We sell puzzles to speed solvers and need a 2x2 puzzle cube for the coming range. Buyers of this kind of cube judge it by how it turns, and they expect to tune it themselves.

1. Edge length between 45 and 55 mm, to suit one-finger turning by teenagers and adults.
2. Mass no more than 80 g.
3. Either half turns all the way round about each of the three axes, without a stop. After any quarter turn, any axis can turn next.
4. A half that is let go near a quarter turn draws itself to within 5° of square. It must still do so after 50,000 quarter turns.
5. A turn starts with no more than 2 N of finger force at the outer corner of the moving half.
6. A turn can start while another half is still 10° out of line, without locking or coming apart.
7. The owner can set the stiffness in at least four repeatable steps without taking the cube apart. The cube opens for cleaning with a size 1 cross-tip screwdriver.
8. Six face colours that cannot peel or wear off.
9. It takes a thumb's full force, 60 N, on any one coloured square without damage.
10. After a 1 m drop on a wooden floor nothing comes off and no small part gets loose. It is sold for ages 14 and up.
11. We plan 300,000 a year. Factory cost, packed and without tooling, should be no more than 4 US dollars.

The designer's answer:

**What the brief asks of the mechanism**

1. **Size: 50 mm.** Scaled up whole with the same wall thickness, a 55 mm cube needs 1.1² times the plastic. With about 58 g of plastic and 12 g of metal at 50 mm, that makes 58 × 1.21 + 12 = 82 g, over the limit. At 45 mm the caps' undersides would sit 21 mm from the centre, where the corners' floors, over the ball described below, rise to 21.4 mm.

2. **Torque budget.** The outer corner of a half is 23.5 × √2 + 1.5 = 34.7 mm from its axis. The 2 N limit therefore allows 2 × 34.7 = 69 N·mm for friction and self-alignment together.

**Holding eight corners that never stay put**

3. **A hidden 3x3x3 in a 41 mm ball.** A one-piece ball with undercut tracks for the corners' feet would have far fewer pieces. But its clearance is fixed in the mould, so the owner could not set it, and nothing could give way when halves are out of line. I use six sprung centres on a core, twelve edges between them, and a foot under each corner.
   - Each centre's crown covers four edge tongues by about 1.9 mm, and each edge's wings cover two feet by about 2.2 mm.
   - The overlaps lie on a 33 mm sphere with 0.1 mm play, so they form circular tracks without a stop.
   - Tongues and feet are 2.25 mm thick.

4. **One keyed corner.** A free middle layer could stop part of the way round and block the other two axes. Ribs 1.4 mm wide on one foot therefore enter three centres and three edges, and tie the core to that corner. The other pieces stay plain.

**Drawing into line without wearing**

5. **Magnets, not a sprung ball.** About 52 N·mm of alignment, an estimate still to be tested, is 2 N at 26 mm radius. A ball on 30° flanks would need 2 / tan 30° = 3.5 N of pressure. At a friction coefficient of 0.1 it would drag 9 N·mm all the way round, and it would wear. Magnets do not touch.

6. **48 stock discs, 4 × 1 mm, grade N42.** Two sit behind each sliding wall, 1.1 mm from the turning plane, so partners are 2.2 mm apart. Each wall shows one north and one south pole in the same handed order, so any two walls attract. Discs of 3 × 1 mm would give an estimated 22 N·mm, less than twice the friction of 12 N·mm at the stiffest setting. I accept a heavier start to get a cube that settles.

**Giving way, then pulling back**

7. **Rounded corners and limited lift.** The shells have R9.5 corners toward the face centres, and the caps R9.8. A half that is out of line is cammed square while the centres lift against their springs. A centre stops after 1.1 mm at the softest setting and 0.5 mm at the stiffest, plus the track play, when its adjuster meets the screw's head. The corners go in with the screws 3.5 mm out, well beyond this lift; that they stay in during play is to be tested.

8. **Two adjustments.** A screw alone would give no repeatable steps. Here the M3 screw sets the starting depth, 0.5 mm a turn, and a toothed adjuster then gives five settings, 0.15 mm apart. Either one changes lift and spring force together, because the spring and the stop bear on the same screw head.
   - The spring has 0.45 mm wire, 4.5 mm outside diameter and five working coils. Its rate is 80,000 × 0.45⁴ / (8 × 4.05³ × 5) = 1.23 N/mm.
   - The friction from the springs goes with their rate. Wire of 0.6 mm, at 4.4 N/mm, would bring up to 44 N·mm at the stiffest step, where the magnets leave only 69 − 52 = 17 N·mm. The thinner wire brings 44 × 1.23 / 4.4 = 12 N·mm.
   - It is 7.4 mm free and 6.25 mm fitted, which gives 1.15 × 1.23 = 1.4 N at the softest step. Each step adds 0.18 N. The force falls by about 0.3 N as the track play closes.
   - The shells leave an opening 8.1 mm across at each face centre for both tools.
   - The forked tool for the adjuster goes in the box. It is a moulded acetal tube, 30 mm long, 7.8 mm outside and 6.3 mm inside, so that it passes over the screw's head. Two prongs, 1 mm wide and 0.9 mm long, enter opposite slots of the adjuster's ring.

9. **Nylon core.** The screws form their own threads in 2.5 mm bores and engage 6 mm. The nylon's grip keeps the setting without glue.

**Colour that cannot peel, at the price**

10. **Separate solid-colour caps.** Corners moulded in three colours would need three shots and eight colour sets. One cap shape serves all 24 squares from one tool, run in six colours of ABS. This choice, the plain repeated pieces and the stock magnets are what serve the cost aim.

11. **Caps that press and hook.** A press fit alone could shake out in a drop and expose the magnets. Each cap has a 7 × 1.2 mm peg with 0.08 mm interference, and a hook that catches 0.6 mm under the head of the foot's stem. The hook is 1.1 mm thick and about 9 mm long, so it strains 1.5 × 1.1 × 0.6 / 9² = 1.2% as it snaps. Each cap also locks the shell to its foot.

12. **The thumb's path.** A 60 N push goes from the cap into the shell's rim, down the walls and onto the next corner, not through the ball. If one straight rim, 14.6 mm long with 0.75 mm under the cap, took it all, it would see 60 / 11 = 5.5 MPa, which is low for ABS.

**Making**

- **Caps (7.2 million a year):** injection moulded ABS, drawn along the peg, with one slide for the barb. The gate is on a tab inside the corner, clear of the mitres.
- **Shells (2.4 million):** ABS, drawn along the cube's diagonal. Post, sockets and magnet cradles all open that way.
- **Feet, edges and centres:** ABS, with separate impressions for the keyed ones. Edges are drawn radially and centres along the screw, with pockets to keep the walls even.
- **Core:** nylon, with four side pins that shut on an upright one.
- **Adjusters:** acetal, gated on a flat of the ring so that the stub clears the bore.
- **Forked tools:** acetal, drawn along the tube. The model does not have them yet.
- **Springs:** coiled, with closed ends.
- **Bought:** magnets, and thread-forming M3 × 16 wafer-head screws with a smooth shank.

**Assembly**

1. Stand each foot on an anvil and press a shell down to its shoulder.
2. Glue in six magnets, check their polarity, and press in three caps until they snap.
3. In a nest, lay the twelve edges round the core, the keyed ones toward the keyed corner's place.
4. Add the centres, adjusters and springs, and start the screws, 3.5 mm short of depth.
5. With the layers held 6 mm apart, put in the eight corners and close the nest.
6. Drive the screws to equal depth through the face openings.
7. Lubricate with silicone, set the adjusters and turn every axis.

**Check against the brief**

1. Edge: met, 50 mm.
2. Mass: met, about 70 g.
3. Endless turning on three axes: met; the tracks are full circles, and the key keeps the middle layers in line.
4. Settling: to be tested. I expect less than 4°. At the stiffest step the springs' friction may reach 12 N·mm against the magnets' 52. The 50,000 turns are also to be tested.
5. Starting force: to be tested, with the screws at their assembled depth. The estimate is (52 + 7) / 34.7 = 1.7 N at the softest step and (52 + 12) / 34.7 = 1.8 N at the stiffest. A finger at the middle of a side, 25 mm out, needs 2.4 to 2.6 N. This is the price of magnets that beat the friction. The margin is thin: the magnets also press the halves together, and only 69 − 64 = 5 N·mm is left for the friction from that. Springs this soft hold the halves together less firmly, so the feel of the steps, the out-of-line start and the drop are to be tested with them.
6. Starting 10° out of line: to be tested.
7. Opening: met, with size 1 cross recesses. Adjustment: five settings at each face, to be tested with the forked tool from the box.
8. Colours: met, solid through the cap.
9. 60 N: rim pressure is low; bending of the cap's plate is to be tested.
10. Drop: to be tested.
11. Volume: the processes suit 300,000 a year. Cost: not costed.

design.py (build123d, millimetres) builds the pieces and their assembly, and ends with product, the parts list, where each made piece names the folder of its shop programs. Its other words: bodies: what moves as one, the first standing still; joins: how the copies of a body hold; joints: a tree, each at 0 in the pose drawn; followers: pushed along until they touch; springs: their two ends; order: each copy with the way it comes from, and how far; show: about six seconds of the product at work; yearly: how many are made in a year; spec: the ratings, loads, sizes and flows of such a product.

FILE: design.py
"""Magnetic 2x2x2 speed cube: eight corners ride on a small 3x3x3 ball. Each moulding is built about the cube's centre."""
import itertools
from math import radians, sqrt, tan

from build123d import *


HALF = 25
PLAY = 0.2  # between pieces that slide past each other
PRESS = 0.08  # interference that locates pegs and stems; the caps' hooks lock them
WALL, RIB = 1.0, 0.9
DRAFT, FIT_DRAFT = 1, 0.5  # degrees
LEAD_IN, ROOT_R = 0.3, 0.3  # chamfers, and inside corners

# Cap and shell
OPENING_R, CAP_R = 9.5, 9.8  # the round corner toward the middle of a face, on the shell and on the cap
EDGE_R, RIM_R, SEAT_EDGE_R = 1.5, 0.5, 1.0
SEAM = 0.35  # from a turning plane to the cap's edge
CAP_RIM = 0.8
CAP_WALL = 1.5
PEG_W, PEG_T, PEG_OFFSET = 7, 1.2, 8
PEG_END, SOCKET_TOP = 21.3, 24  # along the diagonal; between them the peg grips, and has no draft
HOOK_W, HOOK_T, BARB_W, BARB = 5, 1.1, 3, 0.6  # each cap hooks under the head of the foot's stem
TAB_W, TAB_T, TAB_AT, TAB_END = 3, 1.2, 10, 29  # the tab that a cap is filled through
POST_TOP = 25.4
GATE_D, GATE_AT, GATE_TOP = 2, 6, 28.7  # the boss that the shell is filled through
MAGNET_D, MAGNET_T = 4, 1  # stock disc magnet 4 x 1, grade N42
MAGNET_AT, MAGNET_PITCH = 26, 5.2

# Hidden ball; a film of silicone lubricant covers its sliding faces
BALL_R = 20.5
SEAT_PLAY = 0.5  # under a shell, so that the edges' wings can ride over its foot as the corner goes in
TRACK_R, TONGUE_R = 16.5, 14.2
TRACK_PLAY = 0.1  # the springs take this up, and draw the corners together
TRACK_EDGE_R = 0.5  # lead-in where a foot or a tongue runs in under a wing's side or a crown
SLICE = 4.5  # below the track, the layers part on planes this far from the centre
CONE = 8.2  # above it, on 45 degree cones of this base radius
TIP_R, CROWN_R = 1.5, 4  # rounded for corner cutting
WING_L, WING_W, WING_END = 22, 11, 9.2
POCKET_L, POCKET_W, WEB = 8.5, 3.8, 1.3
NECK, NECK_R, NECK_TAPER = 2.9, 1.8, 9
STEM, STEM_R, STEM_END = 1.8, 1.2, 29
GROOVE_D, GROOVE_L = 3.2, 2  # under the stem's head
KEY_W, CENTRE_KEY, EDGE_KEY = 1.4, 1.0, 1.5  # width of the keyed foot's ribs, and how deep they enter

# Core, screw, spring and adjuster
HUB_D, ARM_D, ARM_END, PILOT_D = 10, 6, 9, 2.5
SCREW_D, SCREW_PITCH, SCREW_L, THREAD_L = 3, 0.5, 16, 7.5  # M3
HEAD_D, HEAD_H, HEAD_R, HEAD_AT = 6, 0.8, 0.4, 19
RECESS, RECESS_W, RECESS_DEPTH, RECESS_ANGLE = 3, 0.8, 1.4, 60  # cross recess for a size 1 driver
CENTRE_END, BORE_D, WELL_D = 9.8, 6.8, 4.4
LEVELS, STEP = 5, 0.15  # spring settings, of which the softest is set, and the rise between two
FLANK, CREST, TOOTH_W = 30, 0.3, 1.2
CUP_D, CUP_WALL, FLARE_H = 6.5, 0.85, 1.1
RING_D, RING_H, SLOTS, SLOT_W = 8, 1.4, 6, 1.2  # slotted for a forked adjusting tool
GATE_FLAT = 0.5  # on the ring, so that the gate's stub clears the centre's bore
LIFT = 1.1  # of a centre, until its adjuster meets the screw's head
SPRING_D, SPRING_WIRE, SPRING_COILS, SPRING_FREE = 4.5, 0.45, 5, 7.4
SPREAD, STARTED = 6, 3.5  # while the corners go in: how far the layers stand apart, and the screws out

GAP = PLAY / 2
RIM = HALF - CAP_RIM
SEAT_R = BALL_R + SEAT_PLAY
UNDER_R, OVER_R = TRACK_R - TRACK_PLAY / 2, TRACK_R + TRACK_PLAY / 2
POST = SLICE - GAP
KEY_AT = (POST - TIP_R) * sqrt(2) + TIP_R - CENTRE_KEY
STEM_TIP = 2 * STEM - STEM_R
HOOK_AT, HOOK_END, CATCH_AT = STEM_TIP + PLAY, POST_TOP + LEAD_IN, POST_TOP + GROOVE_L - PLAY
NOTCH_AT = CENTRE_END + WALL
STAIR_H = (LEVELS - 1) * STEP + CREST
CUP_AT = NOTCH_AT + STAIR_H + PLAY
SPRING_AT = CUP_AT + CUP_WALL
SPRING_L = HEAD_AT - SPRING_AT
SHOULDER_AT = HEAD_AT - LIFT
FLARE_AT = SHOULDER_AT - FLARE_H
LEAN = tan(radians(FIT_DRAFT))

ORIGIN = (0, 0, 0)
DIAGONAL = Plane(ORIGIN, x_dir=(-1, -1, 2), z_dir=(1, 1, 1))
THROUGH_DIAGONAL = DIAGONAL * Plane.XZ
ACROSS_MITRE = Plane(ORIGIN, x_dir=(0, 1, -1), z_dir=DIAGONAL.z_dir)
ALONG_DIAGONAL = Axis(ORIGIN, DIAGONAL.z_dir)
ON_BASE = (Align.CENTER, Align.CENTER, Align.MIN)
FROM_END = (Align.MIN, Align.CENTER)
AXES = [Vector(1, 0, 0), Vector(0, 1, 0), Vector(0, 0, 1)]
FACES = [axis * side for axis in AXES for side in (1, -1)]
WALLS = [Plane(axis * (GAP + WALL), x_dir=Vector(1, 1, 1) - axis, z_dir=axis) for axis in AXES]
MAGNETS = [(MAGNET_AT, side * MAGNET_PITCH / 2) for side in (-1, 1)]  # on every wall, the first has north outward and the second south


def ball(radius):
    return Solid.make_sphere(radius, Plane(ORIGIN, x_dir=(0, 0, -1), z_dir=(0, 1, 0)))


def tapered(outline, length, angle=DRAFT):
    """An outline drawn along z, narrowing as it rises; a negative length goes down, and widens."""
    with BuildPart() as body:
        with BuildSketch():
            add(outline)
        extrude(amount=length)
        draft(body.faces().sort_by(Axis.Z)[1:-1], Plane.XY, angle)
    return body.part


def on_ball(part, radius):
    """The edges round the faces that lie on that sphere."""
    return [edge for face in part.faces().filter_by(GeomType.SPHERE) if abs(face.radius - radius) < 0.001 for edge in face.edges()]


def hollow(outline, floor):
    """A pocket with a spherical floor and rounded corners."""
    pocket = outline - ball(floor)
    return pocket.fillet(ROOT_R, on_ball(pocket, floor))


def triangle(inradius, corner):
    with BuildSketch() as outline:
        RegularPolygon(2 * inradius, 3)
        fillet(outline.vertices(), corner)
    return outline.sketch


def peg_outline(margin):
    return SlotOverall(PEG_W + 2 * margin, PEG_T + 2 * margin, rotation=90)


def corner_block(start, end, radius):
    """A block in the first octant whose three inner edges are rounded."""
    with BuildPart() as block:
        with Locations((start, start, start)):
            Box(end - start, end - start, end - start, align=Align.MIN)
        fillet(block.edges().sort_by_distance(ORIGIN)[:3], radius)
    return block.part


def cap_plate():
    """The coloured face with its two mitres, and a spigot that fits inside the shell's walls."""
    inner = WALL + PLAY
    with BuildPart() as plate:
        with Locations((SEAM, SEAM, HALF / 2)):
            Box(HALF - SEAM, HALF - SEAM, HALF / 2, align=Align.MIN)
        fillet(plate.edges().filter_by(Axis.Z).sort_by_distance(ORIGIN)[0], CAP_R)
        fillet(plate.edges().sort_by_distance((HALF, HALF, HALF))[:3], EDGE_R)
        fillet(plate.faces().sort_by(Axis.Z)[-1].edges().sort_by_distance(ORIGIN)[0], RIM_R)
        split(bisect_by=Plane.XY.offset(RIM))
        with BuildSketch(Plane.XY.offset(RIM)) as spigot:
            with Locations((inner, inner)):
                Rectangle(RIM - inner, RIM - inner, align=Align.MIN)
            fillet(spigot.vertices().sort_by_distance(ORIGIN)[0], OPENING_R + GAP - inner)
        extrude(amount=CAP_RIM - CAP_WALL)
        for mitre in ((-1, 0, 1), (0, -1, 1)):
            split(bisect_by=Plane(ORIGIN, z_dir=mitre))
    return plate.part


def make_cap():
    """One colour of a corner. Its flat peg, its rib and its hook run along the cube's diagonal, the way it is pressed home."""
    plate, peg, shank = cap_plate(), peg_outline(0), tapered(peg_outline(0), HALF / 2, -FIT_DRAFT)
    cross_rib = tapered(Rectangle(RIB, 2 * PEG_OFFSET), HALF / 2, -FIT_DRAFT)
    hook = tapered(Rectangle(HOOK_T, HOOK_W, align=FROM_END), HALF / 2, -FIT_DRAFT)
    tab = tapered(RectangleRounded(2 * TAB_T, TAB_W, ROOT_R), HALF / 2, -FIT_DRAFT)
    with BuildPart() as cap:
        with BuildSketch(DIAGONAL.offset(PEG_END)):
            with Locations((PEG_OFFSET, 0)):
                add(peg)
        extrude(amount=SOCKET_TOP - PEG_END)
        chamfer(cap.faces().sort_by(ALONG_DIAGONAL)[0].edges(), LEAD_IN)
        for feature, offset, start in ((shank, PEG_OFFSET, SOCKET_TOP), (cross_rib, PEG_OFFSET, SOCKET_TOP + 2 * WALL), (hook, HOOK_AT, HOOK_END)):
            with Locations(DIAGONAL), Locations((offset, 0, start)):
                add(feature)
        with BuildSketch(THROUGH_DIAGONAL):  # the barb: a ramp, a land and a square catch
            Polygon((HOOK_AT, HOOK_END), (HOOK_AT, CATCH_AT), (STEM_TIP - BARB, CATCH_AT), (STEM_TIP - BARB, CATCH_AT - LEAD_IN), align=None)
        extrude(amount=BARB_W / 2, both=True)
        with Locations(ACROSS_MITRE), Locations((0, TAB_AT, TAB_END)):  # carries the gate below the mitre, into the hollow corner
            add(tab)
        for trim in (Plane(ORIGIN, z_dir=ACROSS_MITRE.x_dir), Plane.XY.offset(HALF - CAP_WALL)):
            split(bisect_by=trim, keep=Keep.BOTTOM)
        add(plate)
    return cap.part


def make_shell():
    """Three sliding walls on a spherical floor, with a post for the foot's stem and a socket for each cap."""
    body, room = corner_block(GAP, RIM, OPENING_R), corner_block(GAP + WALL, HALF, OPENING_R - WALL) - ball(SEAT_R + WALL)
    post = tapered(triangle(STEM + WALL, STEM_R + WALL), TRACK_R - POST_TOP)
    boss = tapered(peg_outline(WALL), TRACK_R - SOCKET_TOP)
    rib = tapered(Rectangle(PEG_OFFSET - STEM, RIB, align=(Align.MAX, Align.CENTER)), TRACK_R - SOCKET_TOP)
    bore = tapered(triangle(STEM - PRESS / 2, STEM_R - PRESS / 2), TRACK_R - STEM_END, FIT_DRAFT)
    socket, gate = peg_outline(-PRESS / 2), tapered(Circle(GATE_D / 2), TRACK_R - GATE_TOP, FIT_DRAFT)
    with BuildPart() as shell:
        add(body)
        add(room, mode=Mode.SUBTRACT)
        for feature, offset, top in ((post, 0, POST_TOP), (gate, -GATE_AT, GATE_TOP)):
            with Locations(DIAGONAL), Locations((offset, 0, top)):
                add(feature)
        for feature, top in ((boss, SOCKET_TOP), (rib, SOCKET_TOP - WALL)):
            with Locations(DIAGONAL.offset(top)), PolarLocations(PEG_OFFSET, 3):
                add(feature)
        add(ball(SEAT_R), mode=Mode.SUBTRACT)
        fillet(on_ball(shell.part, SEAT_R), SEAT_EDGE_R)
        fillet(on_ball(shell.part, SEAT_R + WALL), ROOT_R)
        with BuildSketch(*WALLS):  # magnet cradles
            with Locations((SEAT_R + GAP, 0)):
                Rectangle(MAGNET_AT + WALL - SEAT_R, MAGNET_PITCH + MAGNET_D + 2 * WALL + PLAY, align=FROM_END)
            with Locations([(x + MAGNET_D / 2, y) for x, y in MAGNETS]):
                SlotCenterToCenter(MAGNET_D, MAGNET_D + GAP, mode=Mode.SUBTRACT)
        extrude(amount=MAGNET_T)
        with Locations(DIAGONAL.offset(STEM_END)):
            add(bore, mode=Mode.SUBTRACT)
        with BuildSketch(DIAGONAL.offset(SOCKET_TOP)):
            with PolarLocations(PEG_OFFSET, 3):
                add(socket)
        extrude(amount=PEG_END - PLAY - SOCKET_TOP, mode=Mode.SUBTRACT)
    return shell.part


def make_foot(keyed=False):
    """Hooks under three edges, and carries a corner on its grooved stem"""
    plate = corner_block(SLICE + GAP, HALF, TIP_R)
    neck = tapered(triangle(NECK, NECK_R), SEAT_R - TRACK_R + 2 * WALL, NECK_TAPER)
    stem = tapered(triangle(STEM, STEM_R), BALL_R - WALL - STEM_END, FIT_DRAFT)
    with BuildPart() as foot:
        add(plate)
        if keyed:  # three ribs enter the centres, and three the edges
            for plane in (Plane.XY, Plane.YZ, Plane.ZX):
                for start, level, height in ((KEY_AT, SLICE + GAP, TRACK_R), (2 * SLICE, POST - EDGE_KEY, 2 * EDGE_KEY)):
                    with BuildSketch(plane.offset(level)):
                        with PolarLocations(start, 1, start_angle=45):
                            Rectangle(2 * SLICE, KEY_W, align=FROM_END)
                    extrude(amount=height)
        add(ball(UNDER_R), mode=Mode.INTERSECT)
        with Locations(DIAGONAL.offset(TRACK_R - WALL)):
            add(neck)
        fillet([edge for edge in on_ball(foot.part, UNDER_R) if edge.distance_to(DIAGONAL.z_dir * UNDER_R) < NECK + WALL], ROOT_R)
        add(ball(SEAT_R), mode=Mode.INTERSECT)  # the shoulder that the shell is pressed down to
        with Locations(DIAGONAL.offset(STEM_END)):
            add(stem)
        chamfer(foot.faces().sort_by(ALONG_DIAGONAL)[-1].edges(), LEAD_IN)
        with BuildSketch(THROUGH_DIAGONAL):
            with Locations((GROOVE_D / 2, POST_TOP)):
                RectangleRounded(GROOVE_D, GROOVE_L, ROOT_R, align=Align.MIN)
        revolve(axis=ALONG_DIAGONAL, mode=Mode.SUBTRACT)
        add(ball(TONGUE_R), mode=Mode.SUBTRACT)
        with Locations(DIAGONAL.offset(TONGUE_R - WALL)):
            Cone(STEM, STEM - WALL, SEAT_R - TONGUE_R + WALL, align=ON_BASE, mode=Mode.SUBTRACT)
    return foot.part


def side_cones(inset):
    """The room that the two layers beside an edge sweep above the track."""
    base = CONE + inset * sqrt(2)
    with BuildPart() as cones:
        with Locations(Plane.XZ.offset(SLICE), Plane.ZX.offset(SLICE)):
            Cone(base + SLICE, base + SLICE + 2 * HALF, 2 * HALF, align=ON_BASE)
    return cones.part


def wing_outline(inset):
    """The oval body of an edge's wings, with a land at each tip."""
    cones = side_cones(GAP + inset)
    with BuildPart() as body:
        for z, narrower in ((TONGUE_R - 2 * WALL, 0), (BALL_R + WALL, PLAY)):
            with BuildSketch(Plane.XY.offset(z)):
                Ellipse(WING_W / 2 - inset - narrower, WING_L / 2 - inset - narrower)
        loft(ruled=True)
        Box(WING_L, 2 * (WING_END - inset), HALF, align=ON_BASE, mode=Mode.INTERSECT)
        add(cones, mode=Mode.SUBTRACT)
    return body.part


def make_edge(keyed=False):
    """Two tongues along x run under the centres, two wings along y cover the feet"""
    wings = wing_outline(0) & ball(BALL_R)
    span = wings - ball(OVER_R)
    sides = [rim for rim in on_ball(span, OVER_R) if rim.geom_type != GeomType.CIRCLE]
    wing_pockets = hollow(wing_outline(WALL) - Box(WING_L, POCKET_W + 2 * WALL, HALF, align=ON_BASE), OVER_R + WALL)
    pocket = hollow(Pos(Z=BALL_R) * tapered(RectangleRounded(POCKET_L, POCKET_W, WALL), TONGUE_R - BALL_R, -DRAFT), TONGUE_R + WEB)
    groove = Pos(Y=POST - GAP) * Box(KEY_W + PLAY, 2 * EDGE_KEY, TRACK_R, align=ON_BASE) & ball(OVER_R)
    with BuildPart() as edge:
        with Locations(Rot(Y=-45)), Locations((SLICE + GAP, 0, SLICE + GAP)):
            Box(HALF, 2 * POST, HALF, align=(Align.MIN, Align.CENTER, Align.MIN))
        fillet(edge.edges().sort_by_distance(ORIGIN)[1:5], TIP_R)
        add(ball(UNDER_R) + wings, mode=Mode.INTERSECT)
        add(span.fillet(TRACK_EDGE_R, sides))
        for room in (ball(TONGUE_R), wing_pockets, pocket):
            add(room, mode=Mode.SUBTRACT)
        if keyed:
            add(groove, mode=Mode.SUBTRACT)
    return edge.part


def crown_outline(inset):
    """The body of a centre's crown: a rounded square that flares at 45 degrees."""
    with BuildPart() as body:
        for z in (TONGUE_R - WALL, HALF):
            with BuildSketch(Plane.XY.offset(z)):
                side = 2 * (z - CONE - (GAP + inset) * sqrt(2))
                Rectangle(side, side)
        loft(ruled=True)
        fillet(body.edges().group_by(Axis.Z)[1], CROWN_R - inset)
    return body.part


def make_centre(keyed=False):
    """A pocketed crown on a square post, with a stair of notches at the bottom of its bore."""
    bore, mouth, hole = BORE_D / 2, RING_D / 2 + PLAY, SCREW_D / 2 + GAP
    flare, stair = FLARE_AT - PLAY, NOTCH_AT + STAIR_H
    narrow, across = bore - (flare - stair) * LEAN, STAIR_H / tan(radians(FLANK))
    crown = (crown_outline(0) & ball(BALL_R)) - ball(OVER_R)
    ring, rib = (Pos(Z=BALL_R) * tapered(outline, -BALL_R / 2) for outline in (Circle(mouth + WALL), Rectangle(HALF, WALL + GAP)))
    pockets = hollow(crown_outline(WALL) - ring - rib - Rot(Z=90) * rib, OVER_R + WALL + GAP)
    post = Pos(Z=TRACK_R) * tapered(RectangleRounded(2 * POST, 2 * POST, TIP_R), CENTRE_END - TRACK_R, -FIT_DRAFT)
    groove = Rot(Z=45) * Pos(KEY_AT - GAP, 0, TRACK_R) * tapered(Rectangle(SLICE, KEY_W + PLAY, align=FROM_END), -TRACK_R, FIT_DRAFT) & ball(OVER_R)
    with BuildPart() as centre:
        add(crown)
        fillet(on_ball(centre.part, OVER_R), TRACK_EDGE_R)
        add(pockets, mode=Mode.SUBTRACT)
        add(post)
        with BuildSketch(Plane.XZ):
            Polygon((0, 0), (hole, 0), (hole, NOTCH_AT), (WELL_D / 2, NOTCH_AT), (WELL_D / 2, stair), (narrow, stair), (bore, flare),
                    (mouth, flare + mouth - bore), (mouth + (HALF - flare) * LEAN, HALF), (0, HALF), align=None)
        revolve(axis=Axis.Z, mode=Mode.SUBTRACT)
        with BuildPart(mode=Mode.SUBTRACT):  # each pair of notches is one step higher than the last
            for level in range(LEVELS):
                z = NOTCH_AT + level * STEP
                with BuildSketch(Plane.YZ.rotated((0, 0, level * 180 / LEVELS))):
                    Polygon((0, z), (across, z + STAIR_H), (-across, z + STAIR_H), align=None)
                extrude(amount=bore, both=True)
            Cylinder(narrow, stair, align=ON_BASE, mode=Mode.INTERSECT)
        if keyed:
            add(groove, mode=Mode.SUBTRACT)
    return centre.part


def make_adjuster():
    """The spring's cup: two teeth below, a stop shoulder and a slotted ring above."""
    outer, inner, ring, top = CUP_D / 2, CUP_D / 2 - CUP_WALL, RING_D / 2, SHOULDER_AT + RING_H
    hole, recess, narrower = SCREW_D / 2 + GAP, ring - CUP_WALL, (SHOULDER_AT - CUP_AT) * LEAN
    flank = NOTCH_AT + TOOTH_W / 2 * tan(radians(FLANK))
    with BuildPart() as adjuster:
        with BuildSketch(Plane.YZ):
            Polygon((0, NOTCH_AT), (TOOTH_W / 2, flank), (TOOTH_W / 2, CUP_AT), (-TOOTH_W / 2, CUP_AT), (-TOOTH_W / 2, flank), align=None)
        extrude(amount=outer, both=True)
        Cylinder(outer - narrower, CUP_AT, align=ON_BASE, mode=Mode.INTERSECT)
        Cylinder(WELL_D / 2, CUP_AT, align=ON_BASE, mode=Mode.SUBTRACT)
        with BuildSketch(Plane.XZ):
            Polygon((hole, CUP_AT), (outer - narrower, CUP_AT), (outer, FLARE_AT), (ring, FLARE_AT + ring - outer), (ring, top),
                    (recess, top), (recess, SHOULDER_AT), (inner, SHOULDER_AT), (inner - narrower, SPRING_AT), (hole, SPRING_AT), align=None)
        revolve(axis=Axis.Z)
        with BuildSketch(Plane.XY.offset(top)):
            with PolarLocations(ring, SLOTS):
                Rectangle(RING_D / 2, SLOT_W)
        extrude(amount=-WALL, mode=Mode.SUBTRACT)
        split(bisect_by=Plane.YZ.offset(ring - GATE_FLAT), keep=Keep.BOTTOM)
    return adjuster.part


def make_core():
    """Six tapered arms, bored through. Each screw forms its own thread in the nylon, whose grip keeps it as set"""
    arm, ends = tapered(Circle(ARM_D / 2), ARM_D / 2 - ARM_END), [Plane(face * ARM_END, z_dir=face) for face in FACES]
    with BuildPart() as core:
        Sphere(HUB_D / 2)
        with Locations(*ends):
            add(arm)
        fillet(core.edges(Select.NEW), 2 * ROOT_R)
        with Locations(*ends[::2]):
            Hole(PILOT_D / 2)
    return core.part


def make_screw():
    """Bought: a wafer head that serves as the spring's washer, a smooth shank, and M3 at the tip"""
    with BuildPart() as screw:
        Cylinder(HEAD_D / 2, HEAD_H, align=ON_BASE)
        fillet(screw.edges().sort_by(Axis.Z)[-1], HEAD_R)
        with BuildSketch():
            Circle(SCREW_D / 2)
        extrude(amount=-SCREW_L)
        chamfer(screw.edges().sort_by(Axis.Z)[0], LEAD_IN)
        with BuildSketch(Plane.XZ, Plane.YZ):
            with Locations((0, HEAD_H)):
                Trapezoid(RECESS, RECESS_DEPTH, RECESS_ANGLE, rotation=180, align=(Align.CENTER, Align.MIN))
        extrude(amount=RECESS_W / 2, both=True, mode=Mode.SUBTRACT)
    return screw.part


def make_spring():
    with BuildPart() as spring:
        Cylinder(SPRING_D / 2, SPRING_L, align=ON_BASE)
        Hole(SPRING_D / 2 - SPRING_WIRE)
    return spring.part


def make_magnet():
    """Bought"""
    with BuildPart() as magnet:
        Cylinder(MAGNET_D / 2, MAGNET_T, align=ON_BASE)
        chamfer(magnet.edges().filter_by(GeomType.CIRCLE), LEAD_IN / 2)
    return magnet.part


# A face, an edge or a corner is named by its direction from the cube's centre.
CENTRE = Vector(0, 0, HALF)
CORNERS = [Vector(signs) for signs in itertools.product((1, -1), repeat=3)]
EDGES = [a + b for a, b in itertools.combinations(FACES, 2) if a.dot(b) == 0]
KEY = Vector(-1, 1, -1)  # the corner that is keyed to the core
LAYERS = {"right": Vector(1, 0, 0), "front": Vector(0, -1, 0), "top": Vector(0, 0, 1)}  # the halves that turn against it
COLOURS = {"Green": "#62d03a", "Blue": "#1478c8", "Orange": "#ff8a2e", "Red": "#d62c24", "Yellow": "#f5e818", "White": "#f2efe6"}
NATURAL = "#e4dfd2 plastic"


def faces_of(corner):
    return [face for face in FACES if face.dot(corner) > 0]


def on_face(face, corner):
    """Turns z to that face, and the first octant toward that corner."""
    return Plane(CENTRE, x_dir=corner - face * corner.dot(face), z_dir=face).location * Rot(Z=-45)

def on_edge(edge):
    """Turns z to that edge, and y toward the keyed corner."""
    across = next(face for face in faces_of(KEY) if face.dot(edge) == 0)
    return Plane(CENTRE, x_dir=across.cross(edge), z_dir=edge).location


def colour(face, corner):
    if face.Z:
        return "Green" if corner.Y < 0 else "Blue"
    if face.Y:
        return "Orange" if corner.Y * corner.Z < 0 else "Red"
    return "Yellow" if corner.X * corner.Y < 0 else "White"


def body_at(way):
    """What lies in the same layers is one body."""
    return " ".join(layer for layer, axis in LAYERS.items() if way.dot(axis) > 0) or "core"


places, bodies = {}, {"core": []}


def put(piece, body, place):
    places.setdefault(piece, []).append(place)
    bodies.setdefault(body, []).append(f"{piece}-{len(places[piece])}")
    return bodies[body][-1]


def step(way, *copies):
    return {"put": copies, "from": list(way), "travel": HALF}

# Until the corners are in, the screws are only started, and a nest holds the pieces apart round the core
joins, shells, groups, order, apart = [], {}, [], [{"put": ["Core-1"]}], {"Core-1": Vector()}
for corner in CORNERS:
    body, place = body_at(corner), on_face(faces_of(corner)[0], corner)
    foot = put("Keyed foot" if body == "core" else "Foot", body, place)
    shell = shells[body] = put("Shell", body, place)
    magnets = [put("Magnet", body, place * wall.location * Pos(at)) for wall in WALLS for at in MAGNETS]
    caps = [put(f"{colour(face, corner)} cap", body, on_face(face, corner)) for face in faces_of(corner)]
    joins += [[copy, shell, "glue"] for copy in magnets] + [[copy, shell, "press"] for copy in (foot, *caps)] + [[cap, foot, "snap"] for cap in caps]
    groups.append({"group": f"{body} corner",  # closed in a press, with an anvil under the foot
                   "steps": [{"put": [foot]}, step(corner, shell), step(corner, *magnets), *[step(corner, cap) for cap in caps]]})
for edge in EDGES:
    body = body_at(edge)
    slider = put("Keyed edge" if body == "core" else "Edge", body, on_edge(edge))
    order.append(step(edge, slider))
    apart[slider] = edge * SPREAD

# Each half turns without end from the state that is drawn
joints = [{"name": body, "type": "hinge", "on": body.rpartition(" ")[0] or "core", "moves": body, "at": list(CENTRE),
           "axis": list(LAYERS[body.split()[-1]]), "lifted": True} for body in sorted(shells, key=len) if body != "core"]
# A corner that lies in several layers is pushed round by one neighbour. Turned the other way, its other neighbour pushes it
followers = [{"joint": body, "between": [shells[body], shells[behind]], "pushed": True} for body, behind in (
    ("right front", "front"), ("front top", "top"), ("right front top", "front top"), ("right top", "right front top"))]
springs = []
for number, face in enumerate(FACES, 1):
    body, place, setting, tension = body_at(face), on_face(face, KEY), f"adjuster {number}", f"screw {number}"
    centre, adjuster = put("Keyed centre" if body == "core" else "Centre", body, place), put("Adjuster", setting, place)
    spring, screw = put("Spring", "core", place * Pos(Z=SPRING_AT)), put("Screw", tension, place * Pos(Z=HEAD_AT))
    for copy in (centre, adjuster, spring, screw):
        order.append(step(face, copy))
        apart[copy] = face * STARTED
    joints.append({"name": setting, "type": "turn-slide", "on": body, "moves": setting, "at": list(CENTRE + face * NOTCH_AT), "axis": list(face),
                   "range": {"slide": [0, LIFT], "turn": [-180, 180]}, "holds_by": [adjuster, centre]})  # it turns without end
    # The screw is set between tight and one turn further out than drawn. It also comes right out, to take the cube apart
    joints.append({"name": tension, "type": "screw", "on": "core", "moves": tension, "at": list(CENTRE + face * ARM_END), "axis": list(face),
                   "pitch": SCREW_PITCH, "range": [-360 * LIFT / SCREW_PITCH, 360]})
    followers.append({"joint": f"{setting}.slide", "between": [adjuster, centre], "toward": -1})
    springs.append({"copy": spring, "from": [setting, list(CENTRE + face * SPRING_AT)], "to": [tension, list(CENTRE + face * HEAD_AT)]})
for corner, group in zip(CORNERS, groups):  # then the nest closes, and the screws are driven to depth
    aside = {copy: list(shift - corner * SPREAD) for copy, shift in apart.items()}
    order += [group, {**step(corner, "@" + group["group"]), "aside": aside}]
    apart.update({copy: corner * SPREAD for placing in group["steps"] for copy in placing["put"]})

if __name__ == "__main__":
    cap, shell, magnet, adjuster, screw, spring = make_cap(), make_shell(), make_magnet(), make_adjuster(), make_screw(), make_spring()
    foot, edge, centre = make_foot(), make_edge(), make_centre()
    keyed_foot, keyed_edge, keyed_centre = make_foot(keyed=True), make_edge(keyed=True), make_centre(keyed=True)
    assembly = Compound(children=[
        Pos(CENTRE) * make_core(),  # Core-1
        *[place * cap for place in places["Green cap"]],  # Green cap
        *[place * cap for place in places["Blue cap"]],  # Blue cap
        *[place * cap for place in places["Orange cap"]],  # Orange cap
        *[place * cap for place in places["Red cap"]],  # Red cap
        *[place * cap for place in places["Yellow cap"]],  # Yellow cap
        *[place * cap for place in places["White cap"]],  # White cap
        *[place * shell for place in places["Shell"]],  # Shell
        *[place * magnet for place in places["Magnet"]],  # Magnet
        *[place * foot for place in places["Foot"]],  # Foot
        *[place * keyed_foot for place in places["Keyed foot"]],  # Keyed foot
        *[place * edge for place in places["Edge"]],  # Edge
        *[place * keyed_edge for place in places["Keyed edge"]],  # Keyed edge
        *[place * centre for place in places["Centre"]],  # Centre
        *[place * keyed_centre for place in places["Keyed centre"]],  # Keyed centre
        *[place * adjuster for place in places["Adjuster"]],  # Adjuster
        *[place * spring for place in places["Spring"]],  # Spring
        *[place * screw for place in places["Screw"]],  # Screw
    ])

product = {
    "name": "Magnetic 2x2 speed cube",
    "yearly": 300000,
    "pieces": {
        **{f"{name} cap": {"folder": "cap", "material": "ABS", "finish": f"{tint} plastic"} for name, tint in COLOURS.items()},
        **{name: {"folder": name.lower().replace(" ", "_"), "material": "ABS", "finish": NATURAL}
           for name in ("Shell", "Foot", "Keyed foot", "Edge", "Keyed edge", "Centre", "Keyed centre")},
        "Core": {"folder": "core", "material": "PA6", "finish": NATURAL},
        "Adjuster": {"folder": "adjuster", "material": "acetal (POM)", "finish": "#b9b6b0 plastic"},
        "Spring": {"folder": "spring", "material": "spring steel", "finish": "steel"},
        "Screw": {"bought": f"thread-forming wafer-head screw M{SCREW_D} x {SCREW_L}, part threaded, cross recess", "material": "steel", "finish": "nickel",
                  "threads": [{"male": True, "d": SCREW_D, "pitch": -SCREW_PITCH, "from": [0, 0, THREAD_L - SCREW_L], "to": [0, 0, -SCREW_L]}]},
        "Magnet": {"bought": f"MAGNET {MAGNET_D}x{MAGNET_T}"},
    },
    "bodies": bodies,
    "joins": joins,
    "joints": joints,
    "followers": followers,
    "springs": springs,
    "order": order,
    "show": [{"move": {layer: angle}, "seconds": seconds} for layer in LAYERS for angle, seconds in ((90, 0.8), (360, 1.3))],
    "spec": {"size": [2 * HALF] * 3, "grams": 70, "loads": [{"on": "Green cap-1", "newtons": 60, "way": [0, 0, -1]}]},  # a thumb's full force
}
